Hi, several of the retail brands we supply with appliance parts want a complete product from us: a robot vacuum cleaner that also mops and finds its way by lidar. I'd like to build one platform for all of them on our own lines, 50,000 a year. It's a mid-priced product, so cost matters, but it can't feel flimsy. Each brand must be able to have its own look on top without us reworking the rest.

It's for flats with mostly hard floors. It has to drive under furniture with 110 mm of clearance, turn on the spot in a gap of 390 mm, and cross door sills of 12 mm. Empty, it should stay under 4 kg, because people carry it between floors. It mustn't fall down stairs, it must feel what it runs into, and the drives must stop when it's picked up. I want at least 0.25 m/s, 2 kPa at the fan, room for 350 ml of dust and 150 ml of water, and 40 minutes on a charge with everything running. The laser has to be class 1. Owners should be able to change brushes, filter, cloth and battery at home with household screwdrivers.

Two things are fixed. It runs on the 14.4 V lithium-ion packs we already buy and may draw 55 W in all. And it uses the dock we already make: 19 V, 1 A, with an infrared beacon and two sprung contacts 72 mm apart, 50 mm in from the robot's front edge, which touch anything 7 to 11 mm above the floor. A flat pack should be full again overnight, say in 8 hours.

The designer's answer:

**A round body, and what fits in it**

The 390 mm gap settles the plan view. A square front cleans corners better, but its corners swing wide: with equal half-width and front length, a body that turns within 390 mm can be only 390/√2 = 276 mm wide. A round one can use the whole gap. I take 350 mm over the bumper's rubber strip and let two side brushes do the corners. Their axes are 141 mm from the middle and they sweep 67 mm, so they reach 33 mm past the edge.

The bin comes out of the rear middle, between the blower on one side and the pump on the other. The battery lies ahead of the roller, to balance bin and water. The wheels stand on the centre line, 235 mm apart, so the robot turns about its own middle. A caster carries the bow. The dock's contacts meet two nickel-plated brass plates beside it, 72 mm apart, 51 mm behind the front edge and 8.8 mm above the floor.

**The sill decides the wheels**

The floor pan clears the ground by 9.3 mm, so a 12 mm sill lifts the body by 2.7 mm or more. Rigid wheels would then hang in the air. Each wheel therefore sits on a swing arm that drops 28 mm, and the gear case itself is the arm, which saves a separate bracket. A tension spring pulls 10.8 N at 47 mm from the pivot; the axle is 58 mm away, so the tyre is pressed down with 10.8 × 47/58 = 8.8 N. Much more would lift the robot off its upper stops on a level floor.

The underside meets a sill with 30° ramps on the chassis' bow (up to 16.3 mm), the skids beside the caster, the brush guard and the mop plate. The side brushes' hubs hang down to 1.3 mm at their bristle sleeves and have none. To climb 12 mm, a wheel of 35 mm radius has a lever of √(35² − 23²) = 26 mm. At first the body rests on the sill and the wheel bears only its spring's load, so 8.8 N needs 0.23 N m. Once the wheel has risen 2.7 mm, its arm is on the upper stop and half the weight bears on it: 16 N × 24 mm = 0.38 N m. A full tank makes it 16.6 N × 24 mm = 0.40 N m, so a peak of 0.4 N m would leave nothing over; I allow 0.5 N m. Grip matters as much: the edge asks for friction of 26/23 = 1.1, more than a smooth tyre is sure to give, so the tyre has lugs 1.8 mm deep.

Three spur stages give 44/12 × 52/12 × 44/12 = 58:1. At 85 rpm the robot does 0.31 m/s. With 90 % a stage, the 370-size motor must give 0.5/(58 × 0.73) = 12 mN m at the peak. The last mesh then carries 0.5 N m/17.6 mm = 28 N, or 28/(5.6 × 0.8 × 0.3) = 21 MPa in the acetal pinion's teeth, which mesh over 5.6 mm. With 16 N on the tyre, the 8 × 8 mm bronze bush carries about 27 N from the weight alone, or 0.4 MPa.

**Sweeping, air and water**

The roller is 40 mm across and 152 mm long, with two rubber blades and two bristle strips. Its deck floats on two trunnions, so the roller follows the floor: 2.3 mm down and 5.4 mm up. An 8:1 gear train turns it at 1,050 rpm. Its peak of 0.13 N m asks 22 mN m of the 385-size motor. Each side brush has its own 49:1 drive, which needs about 1 mN m from its motor at the rated 0.035 N m.

Air goes through a 50 × 14 mm spout and a silicone bellows into the bin, through the pleated filter, and out by a bought brushless blower rated at 2.5 kPa. The dust room is about 82 × 113 × 53 mm less 60 ml for the filter and its clean side; with corners and draft that leaves some 420 ml. The tank beside it holds about 175 ml, which lasts over 50 minutes at the pump's 3 ml/min. The cloth is 4 mm thick in a 3 mm gap, so a level floor presses it lightly.

**Where the lidar looks out**

A scanner behind the bumper's window would save height but see only forwards. The 110 mm limit leaves room for a turret, so the laser looks out at 85 mm, over a top plate at 78 mm, and the cap ends at 97 mm. A motor straight under the rotor would block its axis, which I need for power (two coils) and data (light). So the motor stands 52 mm aside and drives a 6:1 round belt. A thin 25 × 37 × 7 mm bearing leaves the middle open. At 330 rpm the robot moves 57 mm between scans.

**Making it at 50,000 a year**

Nearly all plastic pieces are injection moulded, with walls of about 2 to 3 mm and, on most faces along the pull, half a degree of draft or more. ABS does for the chassis, the bin and most hidden pieces, PC-ABS for shell, bumper and lidar. The wheel arms and the roller's gear case are glass-filled nylon, because they hold pins and warm motors. Gears alternate acetal and nylon; wheels and side brushes share one motor pinion. Leaf springs and charging plates are stamped, seals die cut. Motors, blower, pump, pack, bearings, sensors and laser are bought.

Shell and chassis are separate mouldings with screw posts up to 316 mm apart. At 0.2 % shrinkage scatter each, that distance varies by 0.63 mm a piece, 0.9 mm between the two. Round holes with 0.25 mm of play at each screw would give only 0.5 mm. The holes are slots that point at the robot's middle, with 0.65 mm each way at the outer posts. The four inner posts centre the shell.

**Leads, assembly and service**

The main board has 23 plugs. Only leads with the same pin-out and voltage share a kind, so a wrong plug can't put motor voltage on a sensor. Each wheel's lead has a service loop ahead of a clip on the wheel cover, because the motor swings with the arm.

The chassis takes caster, sensors, deck, wheel modules, brush drives, blower and pump; then come bumper, main board, bin, and the shell with lidar and keys already in it. Turret guard, buttons, rim and top plate go on next; battery, roller, side brushes and mop follow from below. The plate is taped down, so a brand's look is colour and print on those pieces. The brush guard snaps off to free the roller, the filter lifts out of the bin, and the cloth peels off. Each side brush has one screw and the battery hatch two.

**Check against the brief**

- Height 110 mm: met, 97. Gap 390 mm: met by the body, 350; the side brushes' soft tips sweep a wider circle and must bend at the walls.
- Mass 4 kg: met by estimate, 3.2 kg.
- Sill 12 mm: torque suffices on paper, 0.40 N m with a full tank against a peak of 0.5 N m; that, the motor's 12 mN m, the last pinion's 21 MPa, grip, and how the side brushes' hubs pass the edge, are to be tested. On a wide sill the caster lifts these hubs only to 1.3 + 12 × 88/126 = 9.7 mm at their axes, so they need ramps or must sit higher.
- Stairs: the front cliff sensors look down 21 mm ahead of the caster's contact. With 20 ms to react, 15 mm remain and stopping needs 0.31²/0.03 = 3.2 m/s², about 10 N at the tyres. Just after reversing, the caster points forwards and leaves only 7 mm, so the controller must start slowly. Reversing relies on the side sensors, only 14 mm behind the axle. At full speed they leave 8 mm, or 0.31²/0.016 = 6 m/s², so the controller holds reversing to 0.1 m/s: 12 mm and 0.1²/0.024 = 0.4 m/s². By then the tail hangs over the edge, and only weight ahead of the axle holds it up. That balance has to be worked out, and all of this tested, also with tank and bin full.
- Drives stop when lifted: a switch on each wheel cover, pressed by the dropped arm; to be tested.
- Feeling obstacles: met in front, from 16 to 77 mm high, by a bumper with 3 mm of travel on two switches. Missed behind, where there is no bumper, and above it: the turret has no switch, so a furniture edge between 78 and 97 mm high can stop the robot unfelt. The turret guard must float on a switch, which changes the shell too: its guides, springs and travel, and the switch's place and lead, have to be worked out. In reverse, the controller stops when the encoders or the lidar show no movement, but that notices a knock only once the robot is held. This stays open until the tail has a sprung skirt on a switch, or the buyer, not yet asked, does without.
- Speed 0.25 m/s: met, 0.31. Suction 2 kPa: met at 14.4 V by the blower's rating, 2.5; at 12 V, and when turned down, to be worked out from its curve.
- Dust 350 ml and water 150 ml: met, about 420 and 175.
- 55 W: blower 30 W, other drives about 17 W (8.6 W of work at half efficiency), pump 0.6 W, leaving 7 W for electronics. Steady running isn't shown to fit: with 73 % in the gears, half efficiency asks 68 % of the motors. Their curves and the electronics' draw have to be added up; starting peaks are higher; to be tested. The controller starts the drives one by one, the wheels as a pair, and reads the sum at a shunt behind the main switch; whenever it would pass 55 W, it turns down the blower first, then roller and side brushes.
- 40 minutes: 14.4 V × 3.2 Ah = 46 Wh, 50 minutes at 55 W. Met on paper, to be tested on an aged pack.
- Dock: contact places and supply met; the beacon's receivers aren't in the model yet and must be placed on the sensor board, then steering is to be tested. Charging in 8 hours: 3.2 Ah/0.6 A = 5.3 hours plus the final taper; met.
- Class 1: met by the bought laser module; the whole scanner is to be tested.
- Home service and brand looks: met.
- Mid-priced: not costed; parts, moulds and labour have to be priced before release.
- Not flimsy: open; how far shell and top plate give under a hand has to be worked out.

Some weak spots remain. The cloth doesn't lift, so the owner takes the mop plate off for rugs, if the buyer agrees. Some gear pins sit in seats under 2 mm deep, whose load has to be worked out, and the bearing seats are left as moulded; both need watching in the first mouldings.

The model that follows doesn't have the floating turret guard, the changed brush hubs or the beacon's receivers yet. They hold up its release, and so do slow reversing, the slow start after it, the stop after a knock at the tail and the 55 W cap until they are proven on the controller.

design.py (build123d, millimetres) builds the pieces and their assembly, and ends with product, the parts list, where each made piece names the folder of its shop programs. Its other words: bodies: what moves as one, the first standing still; joins: how the copies of a body hold; joints: a tree, each at 0 in the pose drawn; stops: copies that meet at the end of a range; couples: gears, screws, belts and cables; followers: pushed along until they touch; rolls: how it runs on the floor; springs: their two ends; cables: drawn only; order: each copy with the way it comes from, and how far; show: about six seconds of the product at work; along: threaded on before the wire is fixed; bends: pressed aside as the other moves; limbs: a latch, tab or flap that bends as part of its piece; yearly: how many are made in a year; spec: the ratings, loads, sizes and flows of such a product; drives: what moves each axis. Part 1 of 5:

FILE: design.py
"""Round lidar robot vacuum and mop. The front is -y, so the robot's own left is +x."""
import functools
import math

from build123d import *


# ---------------------------------------------------------------- moulding and screws
DRAFT, LEAST_DRAFT, CASE_DRAFT = 0.6, 0.55, 1
WALL = 2
BOSS_D, PILOT, CLEAR, HEAD_ROOM = 6, 2.3, 3.2, 6.4  # for tapping screws 2.9
SMALL_BOSS_D, SMALL_PILOT, SMALL_CLEAR, SMALL_HEAD_ROOM = 5, 1.75, 2.5, 4.8  # for tapping screws 2.2
PILOT_DEPTH = 8.5
PRESS, LAND, LEAD_IN = 0.04, 2.7, 0.3  # a moulded seat grips on a land without draft
BOND = 0.1  # play of a bonded seat
BARB_REACH = 0.7
LOCATOR_D, LOCATOR_H, LOCATOR_PLAY = 4.8, 1.2, 0.3  # the end of a screw boss that finds its cup

# ---------------------------------------------------------------- skin
FLOOR, FLOOR_TOP = 9.3, 12
TOP, ROOF_TOP, ROOF = 78, 76, 73.3  # top plate, and the shell's roof under it
PLATE_R, RIM_R, RIM_INNER_R, RIM_SEAT, RIM_LEDGE, APRON_Z = 160, 162, 156.3, 74.8, 72.8, 66
LIP_R, CHAMFER_R, LIP_Z = 165.3, 166.3, 77
SHOULDER_R, SHOULDER_Z = 170.5, 72.5
HEM_R, HEM_Z = 173.5, 21
KNEE_R, KNEE_Z = 172, 14  # of the rear half
RAMP_R, RAMP_Z = 167.8, 16.3  # under the bumper the edge falls back, to ride over sills
SKIRT_WALL, BUMPER_WALL = 2.5, 3.2
SEAM_Y = 3  # the bumper ends this far ahead of the middle, the rear skirt begins this far behind it
WINDOW_Z, WINDOW_T, WINDOW_ENDS = (38.5, 63.5), 2, (-70, -24)  # ends: y at -x and at +x
STRIP_Z, STRIP_R, STRIP_END, STRIP_GROOVE = (31, 37), 175, -10, 1
FRONT_SEAM = 0.3  # depth of the fine line down the middle of the bumper's lower band
BEVEL = 0.18  # slope of the shoulders of the bumper's recesses
BUMPER_TRAVEL, BUMPER_FLOAT = 3, 2  # back, and to each side
BUTTONS = [(0, -126, 20), (-26, -123, 15), (26, -123, 15)]  # x, y, diameter
BUTTON_PROUD, BUTTON_TRAVEL, BUTTON_PLAY = 0.3, 0.25, 0.4  # the play keeps a switch from being held down
LIDAR = (0, -28)
CAP_R, CAP_TOP, CAP_FACE_R, CAP_FACE_T, RING_R, TURRET_HOLE_R = 37, 97, 33.5, 0.46, 39.7, 42.3
SLIT_Z, SLIT_HALF, SLIT_FLARE = (80.7, 89.5), 24.4, 30
VENT_X, VENT_W, VENT_Z = (71, 75.5, 80, 84.5, 89), 2.5, (38, 56)

# ---------------------------------------------------------------- chassis
NOSE_R, NOSE_Y, NOSE_HALF = 165, 7, 154.5  # the front wall is set back for the bumper's travel
SILL_ANGLE, BOW_END = 30, -67.5  # of all ramps that meet a sill; the bow's ramp runs out ahead of the wheel wells
SKID_T, NOSE_SKID, TAIL_SKID = 2.2, (23.2, -135.5, -126, 4.5), (7, 154.5, 159, 1.5)  # x; the sole's y, y and z
RIM_PIN, RIM_PIN_D, RIM_SHELF_X = (160.2, -11), 3.2, 158.5
LEDGE_R, LEDGE_Z, LEDGE_GAP_END = 168.1, (19, HEM_Z), -50
FRONT_WALL_TOP, FRONT_WALL_END, LEAF_WINDOW = 26, -85, 92
INNER_WALL_R, INNER_WALL = 163, 3
RIB_T, RIB_TOP = 1.6, 24
RIBS = [((18, -146), (18, -156)), ((20.5, -127), (20.5, -108)), ((0, -67.5), (0, -43)), ((28, -67.5), (28, -43)), ((54, -116), (75, -127)), ((82, -127), (97, -118))]
CROSS_WALL = (-49, 49, -55.2, -53, 44)  # x, x, y, y, top
POST_TOP, POST_D = 62, 9.4
OUTER_POSTS, INNER_POSTS = [(77, -128.3), (101.5, -115.5), (158, 28), (103, 124.5)], [(77, -50), (74, 42)]  # the inner ones centre the shell
OUTER_PLAY, INNER_PLAY = 0.4, 0.25  # their holes are drawn out so far at each end, toward the middle and away from it
OUTER_CLEAR, OUTER_HEAD_ROOM, INNER_BOSS_D = 3.4, 6.8, 7  # the slot's width is ISO 273 medium
RIM_SCREW_R, RIM_SCREW_ANGLES, RIM_BOSS_D = 166.8, (12, 47, 82), 7.2
FOOT_ANGLES, LUG_T, LUG_REACH = (5, 30, 50), 5.4, 2.6
BOARD_Z, BOARD_T = 56, 1.6
BOARD_POSTS, TAB_POST = [(83, -74.5), (51, -114)], (7, -60.5)
BOARD_OUTLINE = [(-90, -70), (-90, -108), (-56, -137), (56, -137), (90, -108), (90, -70), (29.5, -70), (29.5, -55), (2, -55), (2, -70)]
JST_PH, JST_XH = (2, 1.95, 2.8, 1.7, 6, 8), (2.5, 2.45, 3.4, 2.35, 7, 9.8)  # pitch; from the pins to end, back and front; height, and with its plug
JST_ZH, PICOBLADE = (1.5, 1.5, 2.2, 1.3, 4.5, 5.6), (1.25, 1.5, 1.15, 2.05, 4.2, 5.7)
PLUG_KINDS = {  # series, ways, cores; only leads with the same pin-out and the same volts share a kind
    "Two-way": (JST_PH, 2, 2), "Three-way": (JST_PH, 3, 3), "Five-way": (JST_PH, 5, 5), "Six-way": (JST_PH, 6, 6), "Seven-way": (JST_PH, 7, 6),
    "Two-way ZH": (JST_ZH, 2, 2), "Three-way ZH": (JST_ZH, 3, 2), "Five-way ZH": (JST_ZH, 5, 5), "Seven-way ZH": (JST_ZH, 7, 7),
    "Two-way XH": (JST_XH, 2, 2), "Two-way PicoBlade": (PICOBLADE, 2, 2)}
BATTERY_SOCKET, BATTERY_WAYS = (20.5, -59.8), 5  # under the board's tab, so that it is unplugged from the battery's bay
SOCKETS = {  # x, y, turn, kind
    "left brush": (85, -93, 90, "Two-way"), "right brush": (-85, -93, 90, "Two-way"), "roller": (41, -77, 0, "Two-way"),
    "left lift": (85, -84, 90, "Two-way ZH"), "right lift": (-85, -84, 90, "Two-way ZH"),
    "left bumper": (47, -126, 0, "Two-way ZH"), "right bumper": (-47, -126, 0, "Two-way ZH"), "bin": (72, -113, 0, "Two-way ZH"),
    "lidar motor": (-24.5, -77, 0, "Three-way ZH"), "pump": (-45.5, -77, 0, "Three-way ZH"), "speaker": (-55, -77, 0, "Two-way PicoBlade"), "dock": (32, -77, 0, "Two-way XH"),
    "left front cliff": (58, -124, 0, "Three-way"), "right front cliff": (-58, -124, 0, "Three-way"), "left side cliff": (85, -103, 90, "Three-way"), "right side cliff": (-85, -103, 90, "Three-way"),
    "lidar": (3, -77, 0, "Five-way"), "keys": (-35.5, -77, 0, "Five-way ZH"), "sensors": (-70, -112, 0, "Seven-way ZH"),
    "blower": (53.5, -77, 0, "Seven-way"), "left wheel": (69.5, -77, 0, "Six-way"), "right wheel": (-68, -77, 0, "Six-way")}
KEY_PADS, SENSOR_PADS, WALL_SENSOR_PADS, COIL_PADS = (24, -116.5), (-12, 6), (14, -6), (3, -8)  # where leads are soldered in
BATTERY_HALF, BATTERY_Y, BATTERY_ROOF, HATCH_SCREW_X, HATCH_CUP = 39, (-107.5, -68.5), 51, 47.5, 14.6
BATTERY_NOTCH = (2, 35)  # in the bay's rear wall, for the lead and two fingers
BATTERY_PAD = (50, 16, 2)
CELL_D, CELL_L, PACK_L = 18.4, 65, 76.4  # 18650
CHARGE_AT, CHARGE_W, CHARGE_L, CHARGE_T, CHARGE_TAB = (36, -124), 16, 20, 0.46, 5
FRONT_CLIFF_R, FRONT_CLIFF_ANGLE, SIDE_CLIFF = 159.3, 15, (161.5, 14)  # 21 ahead of the caster's roller; outboard of the wheels, clear of the brushes
SENSOR = (12, 6, 9)
LEAF_SCREW, LEAF_Y, LEAF_Z, LEAF_T, LEAF_W = 27, -146, 31.5, 0.38, 7
LEAF_LEGS, LEAF_BENDS, LEAF_RADIUS, LEAF_PRELOAD = (13, 41.6, 4), (6, -50), 2, 9
BUMP_SWITCH, BUMP_SWITCH_Z, BUMP_PRESSED = (42, -139.5), 38, 5.6
SWITCH_PITCH, SWITCH_T, SWITCH_PRESSED, PEG_D = 6.5, 5.8, 6.1, 2.06  # subminiature microswitch 13 x 6
SWITCH_HINGE, SWITCH_LIFT, SWITCH_SWING = (-5.4, 5.3), 12.5, 12
SENSOR_BOARD_Y, SENSOR_BOARD_Z, SENSOR_BOARD_SIZE, SENSOR_BOARD_SCREW = -161, 51, (62, 20), 27
EYE_Z, EYE_SPANS = (45, 57), [(-140, -100), (-92, -34), (-21, 21), (34, 92), (100, 180)]
WALL_SENSOR_ANGLE, WALL_SENSOR_END = 76, -29
KEY_BOARD_Z, KEY_BOARD_SIZE, KEY_SCREWS = 65.4, (80, 22), [(13.5, -118.5), (36, -132)]
TACT_H = 5  # tactile switch 6 x 6 x 5
SPEAKER_AT, SPEAKER_D = (-80, 133, 47), 28
BIN_MAGNET_AT, REED_X, REED_SIZE = (53.2, 135), 67.4, (4, 4, 14)  # the reed stands upright, as the magnet's axis does

# ---------------------------------------------------------------- gear trains
SHIFT, BACKLASH = 0.3, 0.08  # in modules
PIN_D, PIN_L, ARM_PIN_L = 2, 16, 14  # ISO 2338
PIN_BORE, PIN_SEAT, PIN_FLOOR = 2.15, 1.98, 0.8  # each pin is shut in between two blind seats
LID_PLAY = 0.15  # at each end of the slots in a gear case's lid
CASE_WALL = 1.8
PINION_TEETH, PINION_W = 12, 5
SHAFT_FLAT, FLAT_START = 0.5, 2.1  # of the motors that drive gears
WHEEL_STAGES = [(0.5, 44), (0.6, 52), (0.8, 44)]  # module and wheel's teeth, from the motor on
SIDE_STAGES = [(0.5, 44)] * 3
ROLLER_STAGES = [(0.7, 24)] * 3
WHEEL_CLUSTERS = [(WHEEL_STAGES[0], WHEEL_STAGES[1][0], 3.6, 6.8), (WHEEL_STAGES[1], WHEEL_STAGES[2][0], 4, 6.4)]  # wheel, next module, both widths
SIDE_CLUSTER, ROLLER_CLUSTER = (SIDE_STAGES[0], SIDE_STAGES[1][0], 3, 4.2), (ROLLER_STAGES[0], ROLLER_STAGES[1][0], 3.8, 4.6)

# ---------------------------------------------------------------- wheel modules; in the arm's plane: y, z
AXLE, PIVOT, WHEEL_MOTOR, IDLER_ANGLE = (0, 35), (-58, 21), (-49, 38), 190
ARM_X, ARM_DEPTH, ARM_SWING = 128, 14, 27
ARM_SCREWS = [(-32, 50), (22, 35), (-59.5, 28.5)]
PIVOT_D, PIVOT_L, PIVOT_END = 4, 65, 149.1  # ISO 2338
HORN_Y, HORN_EYE, HORN_TOP = -40, (-38, 64), 63  # with the wheel dropped
SPRING_X, SPRING_EYE, SPRING_D, EYE_R = 140.5, (30, 64), 6, 3.2
WHEEL_R, WHEEL_RIM_R, WHEEL_FACES, WHEEL_WEB, TREAD, LUGS = 35, 28, (-19.5, -1.5), (-16, -14), 1.8, 18
AXLE_HEX, AXLE_HEX_TOP = 6.6, -6.6
COVER_BASE, COVER_ROOF, COVER_WALL, HOOD_R, HOOD_X = 16, 56, 2.4, 36.3, 128.2
COVER_ROOM = [(89.3, -64.2), (146.8, -64.2), (146.8, 38), (106.8, 38), (106.8, -28.3), (89.3, -28.3)]
COVER_SCREWS = [(93, -68.5), (151.2, 8), (135, 42.4)]
LIFT_SWITCH_X, ENCODER_SOCKET_R = 131, 8.8
COVER_LEAD, COVER_LEAD_SLOT = (95, -41.5), (8, 23)  # the lead follows the arm's swing along this slot
CLIP_AT, CLIP_W, CLIP_T, CLIP_ROOM, CLIP_TIP = (106.5, -58.5), 6, 1.8, 8, 2  # a finger on the cover's roof holds the lead
CLIP_GAP, CLIP_BARB, CLIP_SIDE_GAP, SHUT_OFF_DRAFT = 0.6, 0.5, 1.5, 5  # it cranks the cores into the window under it

# ---------------------------------------------------------------- side brushes
BRUSH_AT, BRUSH_R, BRUSH_ANGLES = (110, -88), 67, (286, 231)  # one arm of the brush at +x and at -x
TUFT_D, TUFT_ROOT, TUFT_SLOPE, SLEEVE_R, HUB_D, HUB_Z = 4.4, 8, 5, 22, 22, (3.5, 11.3)
TUFT_PRELOAD, TUFT_BEND_R = 1.5, 200  # the floor bends each tip up by so much
SIDE_Z, SIDE_DEPTH, SIDE_TURN, SIDE_EAR = 15, 15.7, 15, (32, 15.7)
SIDE_HEX, SIDE_HEX_Z, FELT_SEAL = 4.9, (6.8, 10.3), (13, 5.4, 1.5)

# ---------------------------------------------------------------- brush deck
ROLLER_AT, ROLLER_X, CORE_R, CORE_BORE = (-10, 20), (-73, 79), 10.5, 13.8
ROLLER_R = ROLLER_AT[1]  # the deck rides on the roller, 2.3 above its rests
BLADE_T, BLADE_FOOT, CHEVRON, GUARD_BARS = 2, 8, 4.5, (-22, 28)
TUNNEL_R, TUNNEL_HALF, DECK_BASE, SHELF_Z, SHELF_Y = 21.7, 82, 7.6, (18.8, 21.2), (-37, 17)
CAP_SEAT_R, CAP_SEAT_END, END_CAP_X = 8, -93, (-86, -75.5)
DECK_PIVOT, DECK_ARM_X, DECK_ARM_W, DECK_DROP, DECK_FLOAT, TRUNNION_D = (-62, 20), 57, 10, -2.5, 6, 4
CLAMP_Z, CLAMP_SCREW_Y, DECK_REST_Y = 22.2, -69.5, 23.4
DRIVE_X, DRIVE_DEPTH, DRIVE_TURN, DRIVE_SCREWS, DRIVE_SQUARE = 84.5, 15.9, 47, [(17, 20), (-17, 45)], 4.4
SPOUT_X, SPOUT_Z, SPOUT_END = (-16, 34), (26, 40), 17.5
GUARD_SNAPS, GUARD_T, GUARD_PLAY, GUARD_FRONT, GUARD_NOSE = (-42, 44), 2.2, 0.3, SHELF_Y[0] - 2.7, 6.7

# ---------------------------------------------------------------- caster
CASTER_AT, CASTER_WELL_R, CASTER_ROOF, CASTER_SOCKET_TOP = (0, -133), 20, 31.5, 44
CASTER_R, CASTER_W, CASTER_TRAIL, STEM_D, STEM_FOOT = 10, 14, 7, 5, 22.5
CASTER_AXLE_D, CASTER_THROAT, CASTER_SLIT = 3, 2.4, 1.4

# ---------------------------------------------------------------- bin, air and water
BAY_HALF, BAY_Y, BAY_WALL, BAY_TOP = 62, 35.6, 3, 72.6
BIN_HALF, BIN_Y, BIN_Z, BIN_WALL, LID_T = 60, (37.9, 156), (12.1, 70.2), 2.4, 2.2
TANK_WALL_X, TANK_WALL_T, FILLER_AT, VALVE_AT = -26, 3, (-42, 130), (-46, 19.5)
LID_SEAM_X = TANK_WALL_X - TANK_WALL_T / 2 + BIN_WALL + 0.1  # the tank's lid is welded on a land of a full wall all round
PLUG_D, PLUG_TAB, PLUG_TETHER, SCOOP = 20, (8, 10), 16, (16, 18, 2.6)  # tab and scoop: width, length, depth
FLAP_T, FLAP_HINGE, FLAP_LAP, FLAP_STUD_Z, FLAP_STUD_D, FLAP_SWING = 1.5, (41, 44, 0.5), 2.5, 46.2, 2.4, 70  # the hinge: z, z, thickness
FILTER_X, FILTER_END, FILTER_TAB, LID_SPIGOT = (42, 52), 111, (20, 9), 3
SEAL_GAP, SEAL_SQUEEZE, FILTER_SEAL_T = 2, 1, 5  # foam rings 3 wide round lid and filter
INLET_GASKET_T, INLET_GASKET_W, BELLOWS_FLANGE = 4, 3, (6.4, 1)  # the flange: how far it stands out, how thick it is
FINGER_HALF, FINGER_Z, LID_TAB = 22, (16, 28.5), (0, 30, 4)  # the tab: x, x, length
LATCH_PLAY, BIN_OVERTRAVEL = 0.05, 0.7  # the inlet gasket pushes the bin back against its latch, which drops in within the overtravel
ELBOW_THREAD, ELBOW_Y, ELBOW_GRIP, ELBOW_BARB = 6, 34.3, 1.64, 5.2
OUTLET_Y, OUTLET_Z = (62, 102), (20, 31)
LATCH_HALF, LATCH_T, LATCH_TOP, LATCH_KEY_Z, LATCH_TRAVEL, LATCH_SHELF, LATCH_SPRING_Y = 9, 2.8, 74.5, (48, 58), 2.2, 32, 161.8
LATCH_FOOT, LATCH_KEY_END, LATCH_GUIDE_PLAY, LATCH_SPRING_D, LATCH_SPRING_WIRE = 35, 174.6, 0.15, 5, 0.5
BLOWER_AT, BLOWER_Z, BLOWER_R, BLOWER_INLET = (104, 82), (36, 58), 32, 28
BLOWER_EARS = [(38, 250), (35.5, 70), (38, 340)]  # radius, angle
EXHAUST_X, EXHAUST_Y = (69.5, 89.5), 118
INTAKE_R, INTAKE_TOP = 24, 34
BLOWER_GASKET, EXHAUST_FOAM = (44, BLOWER_INLET + 2, 3), (20.4, 22.4, 10)
PUMP_AT, PUMP_Z, PUMP_EAR = (-98, 78), 21, 16
DRIP_AT, DRIP_TOP = (-76, 104), 19
MOP_R, MOP_Y, MOP_Z, MOP_LIP_Y, MOP_LIP_Z, MOP_TUCK = 160, 42, (3, 6), 58.5, 1.5, 0.9  # its nose is tucked into a rebate of the floor
MOP_TOE_X, MOP_TOE, MOP_PEG, MOP_PEG_D, MOP_NOTCH = 99.5, (7, 3.5, 2.5), (84, 122), 4, (11, 138)  # the toe: width, reach, thickness
MOP_CATCH, MOP_CATCH_W, MOP_BEAM_X, MOP_BEAM_T, MOP_SLIT, MOP_TILT = (76, 141), 8, (54, 88), 2.4, 2.2, 6
MOP_BEAM_TOP, MOP_LEDGE = FLOOR - 0.5, FLOOR_TOP + 0.1
CLOTH_T, TAPE_AT, TAPE_SIZE = 4, [(72, 70.5), (-72, 70.5), (0, 122)], (120, 20, 0.5)
CHANNEL_W, CHANNEL_WALL, CHANNEL_PITCH, DRIP_PITCH, DRIP_D = 2.6, 1.5, 8, 72, 1

# ---------------------------------------------------------------- lidar
LIDAR_BASE_Z, LIDAR_BASE_R, LIDAR_WALL_TOP = (62.5, 64.3), 36, 70
LIDAR_MOTOR_R, LIDAR_TURN, LIDAR_EAR_R, LIDAR_EAR_ANGLES = 52, 208, 47, (35, 125, 325)
GUARD_SCREW_R, GUARD_SCREW_ANGLE, GUARD_SEAT, GUARD_SEAT_R = 47, 75, (72.6, 74.1), 38
BEARING_Z, BEARING_SIZE = 65.5, (25, 37, 7)  # 6805
PLATTER_Z, PLATTER_R, BELT_Z, BELT_D, PULLEY_R = (73.5, 75.3), 29.3, 67.7, 1.5, 5
PULLEY_Z, PULLEY_HUB_D, PULLEY_FLANGE_D, PULLEY_W, PULLEY_V = (65, 70.4), 4.8, 12, 4, 40
VANE_R, VANES, VANE_SIZE = 24, 15, (1.2, 5)  # their sensor stands midway between the rotor's bearing seat and its skirt
LIDAR_HOOD_R, LIDAR_HOOD_Z, HOOD_SEAT, HOOD_SCREW_R, HOOD_SCREW_ANGLES = 32.3, (68.8, 93.3), 89.3, 24, (90, 200, 340)
LASER_Z, LASER_X, LASER_D, LASER_FRONT, OPTIC_PADS_Y = 85, 13, 8, -24.5, -3
OPTIC_L, CAMERA_PLATE, CRADLE_PITCH = 16, (10, 8, 2), 11.5
SCAN_BOARD_Z, COIL_BOARD_Z, THIN_BOARD_T, COIL_LEADS = 77.8, 57.7, 1.2, (9.3, 6)
MOUNT_SCREWS, MOUNT_GRIP, COIL_BOARD_SCREWS = [(-4.5, -16), (4.5, -16)], 1, [(-18, 0), (32, 0)]

# can diameter, length, shaft diameter, shaft length, boss diameter, boss height, screw pitch, screw, terminals
MOTOR_370 = (24.4, 30.8, 2, 8, 6.5, 1.5, 17, 2.5, 1.2)
MOTOR_320 = (24.4, 18.3, 2, 8, 6, 1.2, 17, 2, 2.5)
MOTOR_300 = (24.4, 12.3, 2, 8, 6, 1.2, 17, 2, 2.5)
MOTOR_385 = (27.7, 37.8, 2.3, 12, 10, 2, 16, 2.5, 5)
MOTOR_GRIP = {2: 1.8, 2.5: 2.1}  # wall under a screw's head: it may enter the can by 3 at most
FAR = 260


# ================================================================ outlines and features
def polar(radius, angle, about=(0, 0)):
    return about[0] + radius * math.cos(math.radians(angle)), about[1] + radius * math.sin(math.radians(angle))


def heading(a, b):
    return math.degrees(math.atan2(b[1] - a[1], b[0] - a[0]))


def swung(point, about, angle):
    return polar(math.dist(point, about), heading(about, point) + angle, about)


def both(points):
    """The points, then their mirror images at -x."""
    return [(side * x, y) for side in (1, -1) for x, y in points]


def round_front(radius, angles):
    return both([polar(radius, angle - 90) for angle in angles])


def slope(degrees):
    return math.tan(math.radians(degrees))


def disc(d, at=(0, 0)):
    return Face(Wire.make_circle(d / 2, Plane((*at, 0))))


def poly(points, r=0):
    face = Face(Wire.make_polygon(points))
    return face.fillet_2d(r, face.vertices()) if r else face


def rect(x0, x1, y0, y1, r=0):
    return poly([(x0, y0), (x1, y0), (x1, y1), (x0, y1)], r)


def tile(at, w, h, r=0):
    return rect(at[0] - w / 2, at[0] + w / 2, at[1] - h / 2, at[1] + h / 2, r)


def rib(a, b):
    return hull([(a, RIB_T / 2), (b, RIB_T / 2)])


def cross(at, w, h):
    return tile(at, w, RIB_T) + tile(at, RIB_T, h)


def hexagon(flats):
    return poly([polar(flats / math.sqrt(3), 60 * k) for k in range(6)])


def hull(circles, grow=0):
    """The outline of a band drawn tight round circles (centre, radius), given counter-clockwise."""
    pairs = list(zip(circles, circles[1:] + circles[:1]))
    normals = [heading(a, b) - math.degrees(math.acos((ra - rb) / math.dist(a, b))) for (a, ra), (b, rb) in pairs]
    edges = []
    for k, ((a, ra), (b, rb)) in enumerate(pairs):
        start, turn = normals[k - 1], (normals[k] - normals[k - 1]) % 360
        edges.append(Edge.make_three_point_arc(*(polar(ra + grow, start + turn * share, a) for share in (0, 0.5, 1))))
        edges.append(Edge.make_line(polar(ra + grow, normals[k], a), polar(rb + grow, normals[k], b)))
    return Face(Wire(edges))


def prism(outline, start, end, draft=DRAFT, axis="z"):
    """The outline (x, y; along x: y, z; along y: x, z) drawn out from start to end, narrowing on the way."""
    plane, sign = {"z": (Plane.XY, 1), "x": (Plane.YZ, 1), "y": (Plane.XZ, -1)}[axis]
    root = plane.offset(sign * start)
    way = plane.z_dir * sign * (end - start)
    solid = Solid.extrude(outline.faces()[0].moved(root.location), way)
    if not draft:
        return solid
    sides = [face for face in solid.faces() if abs(face.normal_at().dot(plane.z_dir)) < 0.5]
    return solid.draft(sides, Plane(root.origin, z_dir=way), draft)


def turned(profile, at=(0, 0)):
    """The profile (radius, z) revolved about the upright through a point."""
    return Solid.revolve(Face(Wire.make_polygon([(at[0] + r, at[1], z) for r, z in profile])), 360, Axis((*at, 0), (0, 0, 1)))


def slotted(rings, at, play, way):
    """A hole through rings (radius, z), drawn out by play at each end along a heading."""
    if not play:
        return turned([(0, rings[0][1]), *rings, (0, rings[-1][1])], at)
    ends = [polar(reach, way, at) for reach in (-play, play)]
    return Solid.make_loft([hull([(end, r) for end in ends]).moved(Pos(0, 0, z)).outer_wire() for r, z in rings], True)


def block(x0, x1, y0, y1, z0, z1):
    return prism(rect(x0, x1, y0, y1), z0, z1, 0)


def pad(outlines, start, end, draft=DRAFT, axis="z", mode=Mode.ADD):
    add([prism(outline, start, end, draft, axis) for outline in (outlines if isinstance(outlines, list) else [outlines])], mode=mode)


def pocket(outlines, mouth, bottom, draft=DRAFT, axis="z"):
    pad(outlines, mouth, bottom, draft, axis, Mode.SUBTRACT)


def boss(points, d, root, end, draft=DRAFT, axis="z"):
    pad([disc(d, at) for at in points], root, end, draft, axis)


def bore(points, d, mouth, bottom, draft=0, axis="z"):
    pocket([disc(d, at) for at in points], mouth, bottom, draft, axis)


def pilots(points, d, mouth, bottom, axis="z"):
    bore(points, d, mouth, bottom, LEAST_DRAFT, axis)


def seat(at, d, mouth, bottom, play=0, way=0):
    """A bore that leads in, by a chamfer and its draft, to its land; with play it is a slot along a heading."""
    throat = mouth - math.copysign(LEAD_IN, mouth - bottom)
    land = bottom + math.copysign(min(LAND, abs(throat - bottom)), mouth - bottom)
    wide = d / 2 + abs(throat - land) * slope(CASE_DRAFT)
    taper = [(wide, throat)] if abs(throat - land) > 0.01 else []
    cut(slotted([(d / 2, bottom), (d / 2, land), *taper, (wide + LEAD_IN / 2, mouth)], at, play, way))


def eye(d, low, high):
    """A bore on the axis with a lead-in at each end."""
    r, mouth = d / 2, d / 2 + LEAD_IN / 2
    cut(turned([(0, low), (mouth, low), (r, low + LEAD_IN), (r, high - LEAD_IN), (mouth, high), (0, high)]))


def spigot(d, root, end):
    add(turned([(0, root), (d / 2, root), (d / 2, root + LAND), (d / 2 - (end - root - LAND) * slope(CASE_DRAFT), end - 0.3), (d / 2 - 0.4, end), (0, end)]))


def cut(*solids):
    add(list(solids), mode=Mode.SUBTRACT)


def keep(solid):
    add(solid, mode=Mode.INTERSECT)


def cup_seat(top):
    """Where a screw's head bears in its cup."""
    return top - LOCATOR_H - WALL


def screw_cups(points, top):
    """Hollow posts on the chassis floor: a screw goes up through each from below, into a boss whose end is centred in the post."""
    lean, r = (top - FLOOR) * slope(DRAFT), (LOCATOR_D + LOCATOR_PLAY) / 2
    boss(points, POST_D + 2 * lean, FLOOR_TOP - 1, top)
    bore(points, HEAD_ROOM + 2 * lean, FLOOR, cup_seat(top), DRAFT)
    cut(*[turned([(0, top), (r + LEAD_IN, top), (r, top - LEAD_IN), (r, top - LOCATOR_H), (0, top - LOCATOR_H)], at) for at in points])
    bore(points, CLEAR, top, cup_seat(top))


def shell_cups():
    """Screw cups whose holes are slots that point at the robot's middle, so that shell and chassis may shrink unequally.
    The inner ones take a boss's end between their flanks; on the outer ones the bosses stand flat."""
    lean, r = (POST_TOP - FLOOR) * slope(DRAFT), (LOCATOR_D + LOCATOR_PLAY) / 2
    boss(both(OUTER_POSTS + INNER_POSTS), POST_D + 2 * lean, FLOOR_TOP - 1, POST_TOP)
    for posts, head_room, head, clear, play in ((OUTER_POSTS, OUTER_HEAD_ROOM, POST_TOP - WALL, OUTER_CLEAR, OUTER_PLAY), (INNER_POSTS, HEAD_ROOM, cup_seat(POST_TOP), CLEAR, INNER_PLAY)):
        bore(both(posts), head_room + 2 * lean, FLOOR, head, DRAFT)
        cut(*[slotted([(clear / 2, head), (clear / 2, POST_TOP)], at, play, heading((0, 0), at)) for at in both(posts)])
    recess = [(r, POST_TOP - LOCATOR_H), (r, POST_TOP - LEAD_IN), (r + LEAD_IN, POST_TOP)]
    cut(*[slotted(recess, at, INNER_PLAY, heading((0, 0), at)) for at in both(INNER_POSTS)])


def locators(points, face, bottom):
    """The chamfered ends of bosses that stand on screw cups, and their pilots."""
    r, end = LOCATOR_D / 2, face - LOCATOR_H
    add([turned([(0, face), (r, face), (r, end + LEAD_IN), (r - LEAD_IN, end), (0, end)], at) for at in points])
    pilots(points, PILOT, end, bottom)


def screw_posts(points, top):
    """Posts on the chassis floor that take a screw from above, cored out from below."""
    lean = (top - FLOOR) * slope(DRAFT)
    boss(points, BOSS_D + 0.4 + 2 * lean, FLOOR_TOP - 1, top)
    pilots(points, PILOT, top, top - PILOT_DEPTH)
    if top - PILOT_DEPTH > FLOOR + 4:
        bore(points, 3.2 + 2 * lean, FLOOR, top - PILOT_DEPTH - 1.5, DRAFT)


def rod(d, z0, z1, edge=0.2, bore_d=0):
    """A pin, bush or ring with broken outer edges."""
    return turned([(bore_d / 2, z0), (d / 2 - edge, z0), (d / 2, z0 + edge), (d / 2, z1 - edge), (d / 2 - edge, z1), (bore_d / 2, z1)])


def tube(d, bore_d, z0, z1, at=(0, 0)):
    return turned([(bore_d / 2, z0), (d / 2, z0), (d / 2, z1), (bore_d / 2, z1)], at)


def barb_core(at, way, low, catch, width=8.5):
    """The steel that rises through a window and forms a barb's underside."""
    y, lean = at[1], (catch - low) * slope(DRAFT)
    side = [(y - way * lean, low), (y, catch), (y + way * 1.5, catch + 1.5), (y + way * (1.5 + lean), low)]
    return prism(poly(side), at[0] - width, at[0] + width, 0, "x") & prism(tile(at, width, 10), low, catch + 2)


def barb(at, way, root, catch, width=8, thick=1.2):
    """A snap arm that stands on root; its barb points along way (+1 or -1 in y) and holds at catch, on a ramp of 45 degrees that lets go."""
    y, tip, top = at[1], at[1] + way * BARB_REACH, catch + 3.4
    side = [(y, root), (y, catch), (tip, catch + BARB_REACH), (tip - way * 0.1, catch + 1.2), (y - way * 0.2, top), (y - way * thick, top), (y - way * (thick + 0.3), root)]
    return prism(poly(side), at[0] - width, at[0] + width, 0, "x") & prism(tile(at, width, 10), root, top + 1)


# ================================================================ skin
def skin(z, inset=0):
    """Radius of the side wall."""
    return SHOULDER_R + (HEM_R - SHOULDER_R) * (SHOULDER_Z - z) / (SHOULDER_Z - HEM_Z) - inset


def skin_body(inset=0, low=FLOOR, high=SHOULDER_Z):
    return turned([(0, low), (skin(low, inset), low), (skin(high, inset), high), (0, high)])


def ahead_of(y):
    return block(-FAR, FAR, -FAR, y, 0, FAR)


def skin_band(z, depth, proud, play=0):
    """A ring let into the side wall, with bevelled shoulders."""
    low, high = z[0] + play, z[1] - play
    return turned([(skin(low, depth), low + BEVEL * depth), (skin(low, -proud), low - BEVEL * proud), (skin(high, -proud), high + BEVEL * proud), (skin(high, depth), high - BEVEL * depth)])


def window_span(play=0):
    right, left = (y - play for y in WINDOW_ENDS)
    return prism(poly([(-FAR, -FAR), (FAR, -FAR), (FAR, left), (0, left), (0, right), (-FAR, right)]), 0, FAR, 0)


@functools.cache
def make_top_plate():
    with BuildPart() as plate:
        pad(disc(2 * PLATE_R), ROOF_TOP, TOP)
        bore([LIDAR], 2 * TURRET_HOLE_R, ROOF_TOP, TOP, DRAFT)
        for x, y, d in BUTTONS:
            bore([(x, y)], d + 0.5, ROOF_TOP, TOP, DRAFT)
    return plate.part


@functools.cache
def make_rim():
    with BuildPart() as rim:
        with BuildSketch(Plane.XZ):
            Polygon((RIM_INNER_R, RIM_SEAT), (RIM_R + 0.1, RIM_SEAT), (RIM_R + 0.1, TOP - 1), (RIM_R - 0.8, TOP), (PLATE_R + 0.45, TOP),
                    (PLATE_R + 0.4, ROOF_TOP), (RIM_INNER_R, ROOF_TOP), align=None)
        revolve(axis=Axis.Z)
    return rim.part


def lidar_motor_at(about=(0, 0)):
    return polar(LIDAR_MOTOR_R, LIDAR_TURN, about)


def lidar_ears(about=(0, 0)):
    return [polar(LIDAR_EAR_R, angle, about) for angle in LIDAR_EAR_ANGLES] + [polar(LIDAR_MOTOR_R + 19, LIDAR_TURN, about)]


def guard_screws(about=(0, 0), turn=0):
    return [polar(GUARD_SCREW_R, GUARD_SCREW_ANGLE + 90 * k - turn, about) for k in range(4)]


def turret_core():
    return prism(disc(2 * GUARD_SEAT_R, LIDAR), GUARD_SEAT[0] - 1.8, GUARD_SEAT[0])


def vent_cores():
    return [prism(rect(x - VENT_W / 2 - 0.4, x + VENT_W / 2 + 0.4, *VENT_Z, 1), 180, 134, LEAST_DRAFT, "y") for x in (*VENT_X, *(-x for x in VENT_X))]


@functools.cache
def make_upper_shell():
    roof = [(0, ROOF), (0, ROOF_TOP), (RIM_INNER_R - 0.5, ROOF_TOP), (RIM_INNER_R - 0.4, RIM_SEAT), (RIM_R, RIM_SEAT), (RIM_R + 0.1, APRON_Z),
            (PLATE_R + 0.1, APRON_Z), (PLATE_R, RIM_LEDGE), (RIM_INNER_R - 2.1, RIM_LEDGE), (RIM_INNER_R - 2.2, ROOF)]
    skirt = [(PLATE_R - 1, RIM_LEDGE), (PLATE_R - 1, RIM_SEAT), (RIM_R + 0.5, RIM_SEAT), (RIM_R + 0.6, LIP_Z), (CHAMFER_R, LIP_Z), (SHOULDER_R, SHOULDER_Z),
             (HEM_R, HEM_Z), (HEM_R - SKIRT_WALL, HEM_Z), (skin(71.5, SKIRT_WALL), 71.5), (LIP_R + 0.1, RIM_SEAT), (LIP_R - 1, RIM_SEAT), (LIP_R - 1.1, RIM_LEDGE)]
    rear = rect(-FAR, FAR, SEAM_Y, FAR)
    with BuildPart() as shell:
        add(turned(roof))
        pocket(rect(-FAR, FAR, SEAM_Y + WALL, FAR), APRON_Z, RIM_LEDGE)
        add(turned(skirt) & prism(rear, HEM_Z, TOP))
        pocket(rect(-BAY_HALF - 1, BAY_HALF + 1, 100, FAR), HEM_Z, RIM_LEDGE)  # the bin's mouth
        pocket(rect(-6.5, 6.5, BIN_Y[1] - BIN_OVERTRAVEL - 0.3, BIN_Y[1] + LATCH_T + 2 * LATCH_PLAY), RIM_LEDGE, RIM_SEAT, 0)  # the latch catches here
        cut(*vent_cores())
        # ribs; the two over the bay keep the bin down
        pad([tile((x, 95), 1.4, 110) for x in (-45, 45)], ROOF, RIM_LEDGE)
        pad([tile((x, 0), 1.4, 150) for x in (-99, 99)] + [tile((0, 29), 190, 1.4), tile((0, -100), 190, 1.4)], ROOF, ROOF - 2)
        # posts that end the deck's rise and keep the four microswitches on their pegs
        y, z = swung(ROLLER_AT, DECK_PIVOT, DECK_FLOAT)
        pad([cross(at, 6, 6) for at in both([(DECK_ARM_X, y)])], ROOF, z + TUNNEL_R + WALL)
        pad([cross(at, 9, 5) for at in both([(BUMP_SWITCH[0], BUMP_SWITCH[1] - 1.7)])], ROOF, BUMP_SWITCH_Z + SWITCH_T + 0.2)
        pad([cross(at, 7, 5) for at in both([(LIFT_SWITCH_X + 2, lift_switch_at()[1] - 1.7)])], ROOF, COVER_ROOF + COVER_WALL + SWITCH_T + 0.2)
        boss(both(OUTER_POSTS), BOSS_D + 0.3, RIM_SEAT, POST_TOP)
        pilots(both(OUTER_POSTS), PILOT, POST_TOP, ROOF)
        boss(both(INNER_POSTS), INNER_BOSS_D, RIM_SEAT, POST_TOP)
        locators(both(INNER_POSTS), POST_TOP, ROOF)
        # lidar below, its guard above
        boss(lidar_ears(LIDAR), BOSS_D, ROOF + 1, LIDAR_BASE_Z[1])
        pilots(lidar_ears(LIDAR), PILOT, LIDAR_BASE_Z[1], ROOF)
        boss(guard_screws(LIDAR), 12.4, ROOF + 1, GUARD_SEAT[0] - 1.8)
        boss(guard_screws(LIDAR), SMALL_BOSS_D, GUARD_SEAT[0] - 1, GUARD_SEAT[0] - 6)
        bore(guard_screws(LIDAR), 7.6, ROOF_TOP, GUARD_SEAT[0], DRAFT)
        boss([LIDAR], 2 * (TURRET_HOLE_R + 2.7), ROOF + 1, GUARD_SEAT[0] - 1.8)  # a ring that carries the guard all round
        bore([LIDAR], 2 * TURRET_HOLE_R + 1.1, ROOF_TOP, GUARD_SEAT[0], DRAFT)
        cut(turret_core())
        pocket([hull([(LIDAR, 3.8), (at, 3.7)]) for at in guard_screws(LIDAR)], ROOF_TOP, GUARD_SEAT[0])
        pilots(guard_screws(LIDAR), SMALL_PILOT, GUARD_SEAT[0], GUARD_SEAT[0] - 6)
        # buttons and their board
        boss(both(KEY_SCREWS), SMALL_BOSS_D, ROOF + 1, KEY_BOARD_Z + BOARD_T)
        pilots(both(KEY_SCREWS), SMALL_PILOT, KEY_BOARD_Z + BOARD_T, ROOF)
        for x, y, d in BUTTONS:
            bore([(x, y)], d + 2.4, ROOF_TOP, ROOF)
    return shell.part


def rim_screws():
    return round_front(RIM_SCREW_R, RIM_SCREW_ANGLES)


def sensor_board_screws():
    return [(x, SENSOR_BOARD_Z) for x in (-SENSOR_BOARD_SCREW, SENSOR_BOARD_SCREW)]


BUMPER_MOVES = [(BUMPER_FLOAT, BUMPER_FLOAT), (0, BUMPER_TRAVEL), (-BUMPER_FLOAT, BUMPER_FLOAT)]


def nose_room():
    """What the bumper leaves free for the chassis' front wall, wherever it is pushed."""
    half = NOSE_HALF + BUMPER_FLOAT + 0.5
    return hull([((-x, NOSE_Y - y), NOSE_R + 0.5) for x, y in BUMPER_MOVES]) & rect(-half, half, -FAR, FAR)


def bumper_lugs():
    """Lugs for the rim's screws, feet, and at each end a shelf over the rim's pin."""
    lugs = [prism(tile((x + math.copysign(2.5, x), HEM_Z), 11, 2 * LUG_T), y - 34, y + LUG_REACH, DRAFT, "y") for x, y in round_front(RIM_SCREW_R, RIM_SCREW_ANGLES + FOOT_ANGLES)]
    shelves = [prism(tile(at, 16, 5.6), -70, -SEAM_Y - 1, DRAFT, "y") for at in both([(RIM_SHELF_X + 7.3, HEM_Z)])]
    return [lug - prism(nose_room(), 0, FAR, 0) for lug in lugs] + shelves


BUMPER_INSIDE = [(HEM_R - BUMPER_WALL, HEM_Z), (skin(71.5, BUMPER_WALL), 71.5), (LIP_R, 74.4)]

@functools.cache
def make_bumper():
    section = [(LIP_R, LIP_Z - 0.1), (CHAMFER_R, LIP_Z - 0.2), (SHOULDER_R, SHOULDER_Z), (HEM_R, HEM_Z), *BUMPER_INSIDE]
    within = skin_body(BUMPER_WALL - 0.5, HEM_Z)
    with BuildPart() as bumper:
        add(turned(section) & ahead_of(-SEAM_Y))
        cut(skin_band(WINDOW_Z, WINDOW_T, 1) & window_span(), skin_band(STRIP_Z, STRIP_GROOVE, 1) & ahead_of(STRIP_END))
        vee, end = poly([(0, FRONT_SEAM), (-2 * FRONT_SEAM, -FRONT_SEAM), (2 * FRONT_SEAM, -FRONT_SEAM)]), STRIP_Z[0] + 1
        cut(Solid.extrude(vee.moved(Pos(0, -HEM_R, HEM_Z)), (0, HEM_R - skin(end), end - HEM_Z)))
        # openings behind the window
        eyes = skin_band(EYE_Z, BUMPER_WALL + 1, 1)
        cut(*[eyes & block(x0, x1, -FAR, WALL_SENSOR_END, 0, FAR) for x0, x1 in EYE_SPANS])
        # lugs that take the lower rim's screws and ride on the chassis' ledge
        add([lug & within for lug in bumper_lugs()])
        pilots(rim_screws(), SMALL_PILOT, HEM_Z, HEM_Z + LUG_T)
        # fingers for the two switches, and bosses for the sensor board
        finger_end = BUMP_SWITCH[1] - BUMP_PRESSED - BUMPER_TRAVEL
        for at in both([(BUMP_SWITCH[0] + SWITCH_HINGE[0], BUMP_SWITCH_Z + SWITCH_T / 2)]):
            add(prism(tile(at, 4.4 + 2 * BUMPER_FLOAT, 2.8), -HEM_R, finger_end, DRAFT, "y") & within)
        for at in sensor_board_screws():
            add(prism(disc(SMALL_BOSS_D + 0.2, at), -HEM_R, SENSOR_BOARD_Y, DRAFT, "y") & within)
        pilots(sensor_board_screws(), SMALL_PILOT, SENSOR_BOARD_Y, SENSOR_BOARD_Y - 5.5, axis="y")
    return bumper.part


@functools.cache
def make_window():
    with BuildPart() as window:
        add(skin_band(WINDOW_Z, WINDOW_T, 0, 0.1))
        keep(prism(poly([(-FAR, -FAR), (FAR, -FAR), (FAR, WINDOW_ENDS[1] - 0.1), (0, WINDOW_ENDS[1] - 0.1), (0, WINDOW_ENDS[0] - 0.1), (-FAR, WINDOW_ENDS[0] - 0.1)]),
                   WINDOW_Z[0] - 1, WINDOW_Z[1] + 1))
    return window.part


@functools.cache
def make_strip():
    low, high = STRIP_Z[0] + 0.2, STRIP_Z[1] - 0.2
    with BuildPart() as strip:
        with BuildSketch(Plane.XZ):
            Polygon((skin(STRIP_Z[0], STRIP_GROOVE), low), (STRIP_R - 0.6, low), (STRIP_R, low + 0.6), (STRIP_R - 0.3, high - 1), (STRIP_R - 1.3, high),
                    (skin(STRIP_Z[1], STRIP_GROOVE), high), align=None)
        revolve(axis=Axis.Z)
        keep(ahead_of(STRIP_END - 0.2))
    return strip.part


def nose(inset=0):
    """Plan of the chassis' front wall."""
    return disc(2 * (NOSE_R - inset), (0, NOSE_Y)) & rect(inset - NOSE_HALF, NOSE_HALF - inset, -FAR, SEAM_Y + WALL + (inset > 0))


@functools.cache
def make_bumper_rim():
    base, flange = RAMP_Z, LEDGE_Z[0] - 0.3
    with BuildPart() as rim:
        add(turned([(150, base), (RAMP_R, base), (HEM_R, HEM_Z), (HEM_R - 2.8, HEM_Z), (LEDGE_R + 0.1, flange), (150, flange)]))
        keep(prism(rect(-FAR, FAR, -FAR, -SEAM_Y), HEM_Z, FLOOR))
        pocket(nose_room(), flange, base, 0)
        boss(rim_screws(), RIM_BOSS_D, flange, HEM_Z)
        boss(both([RIM_PIN]), RIM_PIN_D, flange, HEM_Z, 0)  # they tie the bumper's ends to the chassis
        bore(rim_screws(), SMALL_HEAD_ROOM, base, HEM_Z - 1.6, DRAFT)
        bore(rim_screws(), SMALL_CLEAR, HEM_Z, base)
    return rim.part


def slit_cores():
    """The four slides of the turret's windows, from +x round."""
    low, high = SLIT_Z
    sections = [rect(-half, half, low - open_, high + open_, 3).moved(Plane.YZ.offset(reach).location).outer_wire()
                for reach, half, open_ in [(r, SLIT_HALF + (r - 28) * slope(SLIT_FLARE), (r - 28) * slope(1)) for r in (23, 75)]]
    return [Solid.make_loft(sections, True).rotate(Axis.Z, 90 * k) for k in range(4)]


@functools.cache
def make_turret_guard():
    # drawn with its posts on the diagonals
    foot, flange = GUARD_SEAT
    sunk = CAP_TOP - CAP_FACE_T
    with BuildPart() as guard:
        with BuildSketch(Plane.XZ):
            Polygon((0, sunk), (CAP_FACE_R + 0.1, sunk), (CAP_FACE_R + 0.1, CAP_TOP), (CAP_FACE_R + 0.9, CAP_TOP), (CAP_R, CAP_TOP - 2), (CAP_R + 0.3, TOP + 2.2),
                    (RING_R - 0.1, TOP + 0.6), (RING_R, flange), (TURRET_HOLE_R + 0.2, flange), (TURRET_HOLE_R + 0.2, foot), (RING_R - 1.8, foot), (RING_R - 1.9, TOP - 0.4),
                    (CAP_R - 1.6, TOP + 1.2), (CAP_R - 1.9, CAP_TOP - 3), (CAP_FACE_R, CAP_TOP - 2.3), (0, CAP_TOP - 2.3), align=None)
        revolve(axis=Axis.Z)
        cut(*slit_cores())
        pad([hull([(polar(TURRET_HOLE_R, heading((0, 0), at)), 3.4), (at, 3.4)]) for at in guard_screws(turn=45)], foot, flange, 0)
        bore(guard_screws(turn=45), SMALL_CLEAR, flange, foot)
    return guard.part


@functools.cache
def make_cap_face():
    with BuildPart() as face:
        with BuildSketch():
            Circle(CAP_FACE_R)
        extrude(amount=CAP_FACE_T)
    return face.part


@functools.cache
def make_button(d):
    top, flange, stem = TOP + BUTTON_PROUD, ROOF_TOP - BUTTON_PLAY, KEY_BOARD_Z + BOARD_T + TACT_H
    with BuildPart() as button:
        with BuildSketch(Plane.XZ):
            Polygon((0, top), (d / 2 - 0.4, top), (d / 2 - 0.05, top - 0.4), (d / 2, flange), (d / 2 + 1, flange), (d / 2 + 1, ROOF), (d / 2 - 1.4, ROOF),
                    (d / 2 - 1.5, top - 1.8), (1.3, top - 1.8), (1.2, stem), (0, stem), align=None)
        revolve(axis=Axis.Z)
    return button.part


# ================================================================ chassis
def side_drive_place(side):
    return Pos(side * BRUSH_AT[0], BRUSH_AT[1], SIDE_Z) * Rot(0, 0, 270 - side * (90 - SIDE_TURN))


def side_drive_ears():
    return [tuple((side_drive_place(side) * Pos(SIDE_EAR[0], across * SIDE_EAR[1])).position)[:2] for side in (1, -1) for across in (1, -1)]


def cover_room(side=1, grow=0):
    signs = [(-1, -1), (1, -1), (1, 1), (-1, 1), (-1, 1), (-1, 1)]
    return poly([(side * (x + sx * grow), y + sy * grow) for (x, y), (sx, sy) in zip(COVER_ROOM, signs)], 1.5 + grow / 2)


def battery_room(grow=0):
    return rect(-BATTERY_HALF - grow, BATTERY_HALF + grow, BATTERY_Y[0] - grow, BATTERY_Y[1] + grow, 2 + grow)


def hatch_screws():
    return both([(HATCH_SCREW_X, sum(BATTERY_Y) / 2)])


def hatch_outline(grow=0):
    return battery_room(WALL + grow) + hull([(at, 4.7) for at in hatch_screws()], grow)


def blower_ears(about=BLOWER_AT):
    return [polar(radius, angle, about) for radius, angle in BLOWER_EARS]


def board_screws():
    return [*both(BOARD_POSTS), TAB_POST]


def pump_ears():
    return [(PUMP_AT[0] + x, PUMP_AT[1]) for x in (-PUMP_EAR, PUMP_EAR)]


def spout_outline(grow=0):
    return rect(SPOUT_X[0] - grow, SPOUT_X[1] + grow, SPOUT_Z[0] - grow, SPOUT_Z[1] + grow, 2 + grow)


def bay_cores():
    """The rear slide: the bellows' window, and the water elbow's hole with a seat for its nut."""
    window, hole = (prism(outline, BAY_Y - BAY_WALL - 1, FAR, 0, "y") for outline in (spout_outline(WALL + 4), disc(ELBOW_THREAD + 0.2, VALVE_AT)))
    return [window, hole + prism(disc(2 * ELBOW_THREAD, VALVE_AT), ELBOW_Y, FAR, 0, "y")]


def leaf_cores():
    return [prism(disc(SMALL_PILOT, at), LEAF_Y + 8, -FAR, 0, "y") for at in both([(LEAF_SCREW, LEAF_Z)])]


def switch_pegs(at):
    return [(at[0] + x, at[1]) for x in (-SWITCH_PITCH / 2, SWITCH_PITCH / 2)]


def rear_half():
    return prism(rect(-FAR, FAR, SEAM_Y, FAR), HEM_Z, 0)


def ledge_gaps():
    """Here wall and ledge give way to the wheel covers' corners."""
    return [prism(rect(x0, x1, FRONT_WALL_END, LEDGE_GAP_END), HEM_Z, COVER_BASE) for x0, x1 in ((ARM_X, FAR), (-FAR, -ARM_X))]


def pan_mouth():
    return prism(rect(-BAY_HALF - 0.5, BAY_HALF + 0.5, BIN_Y[1] - 1, FAR), HEM_Z, FLOOR_TOP)


def sill_run(rise):
    return rise / slope(SILL_ANGLE)


def bow(lift=0):
    """The room under the ramp that leads a sill from the bumper's rim down to the floor."""
    low, high = FLOOR - 1, RAMP_Z + lift + 1
    edge, heel = NOSE_R + sill_run(1), BOW_END + sill_run(FLOOR + lift - low)
    cone = turned([(edge - sill_run(high - low), low), (edge, low), (edge, high)], (0, NOSE_Y))
    return cone & prism(poly([(heel, low), (heel - sill_run(TOP - low), TOP), (-FAR, TOP), (-FAR, low)]), -FAR, FAR, 0, "x")


def skids(x, y0, y1, z):
    """Two runners under the floor, ramped at both ends."""
    rise = FLOOR_TOP - 0.5 - z
    side = prism(poly([(y0 - sill_run(rise), z + rise), (y0, z), (y1, z), (y1 + rise, z + rise)]), -FAR, FAR, 0, "x")
    return [side & prism(tile(at, SKID_T + 0.2, FAR), z + rise, z) for at in both([(x, y0)])]


def cliff_places():
    """The sensors' faces: front and side at +x, then at -x."""
    x, y = polar(FRONT_CLIFF_R, FRONT_CLIFF_ANGLE - 90, (0, NOSE_Y))
    return [place for side in (1, -1) for place in (Pos(side * x, y, RAMP_Z) * Rot(0, 0, side * FRONT_CLIFF_ANGLE), Pos(side * SIDE_CLIFF[0], SIDE_CLIFF[1], FLOOR_TOP) * Rot(0, 0, 90))]


def pin_window(side):
    """A V in the ledge: the rim's pin rests in its point, and a knock from the side runs it back along a flank, onto the switches."""
    x, y = side * RIM_PIN[0], RIM_PIN[1]
    return hull([((x, y), RIM_PIN_D / 2)] + [((x + dx, y + dy), RIM_PIN_D / 2 + 0.3 * (dx == 0)) for dx, dy in BUMPER_MOVES])


PAN_OUTSIDE = [(KNEE_R - 3.5, FLOOR), (KNEE_R, KNEE_Z), (HEM_R, HEM_Z)]
PAN_INSIDE = [(KNEE_R - 4.4, FLOOR_TOP), (KNEE_R - WALL, KNEE_Z + 0.7), (HEM_R - SKIRT_WALL, HEM_Z)]
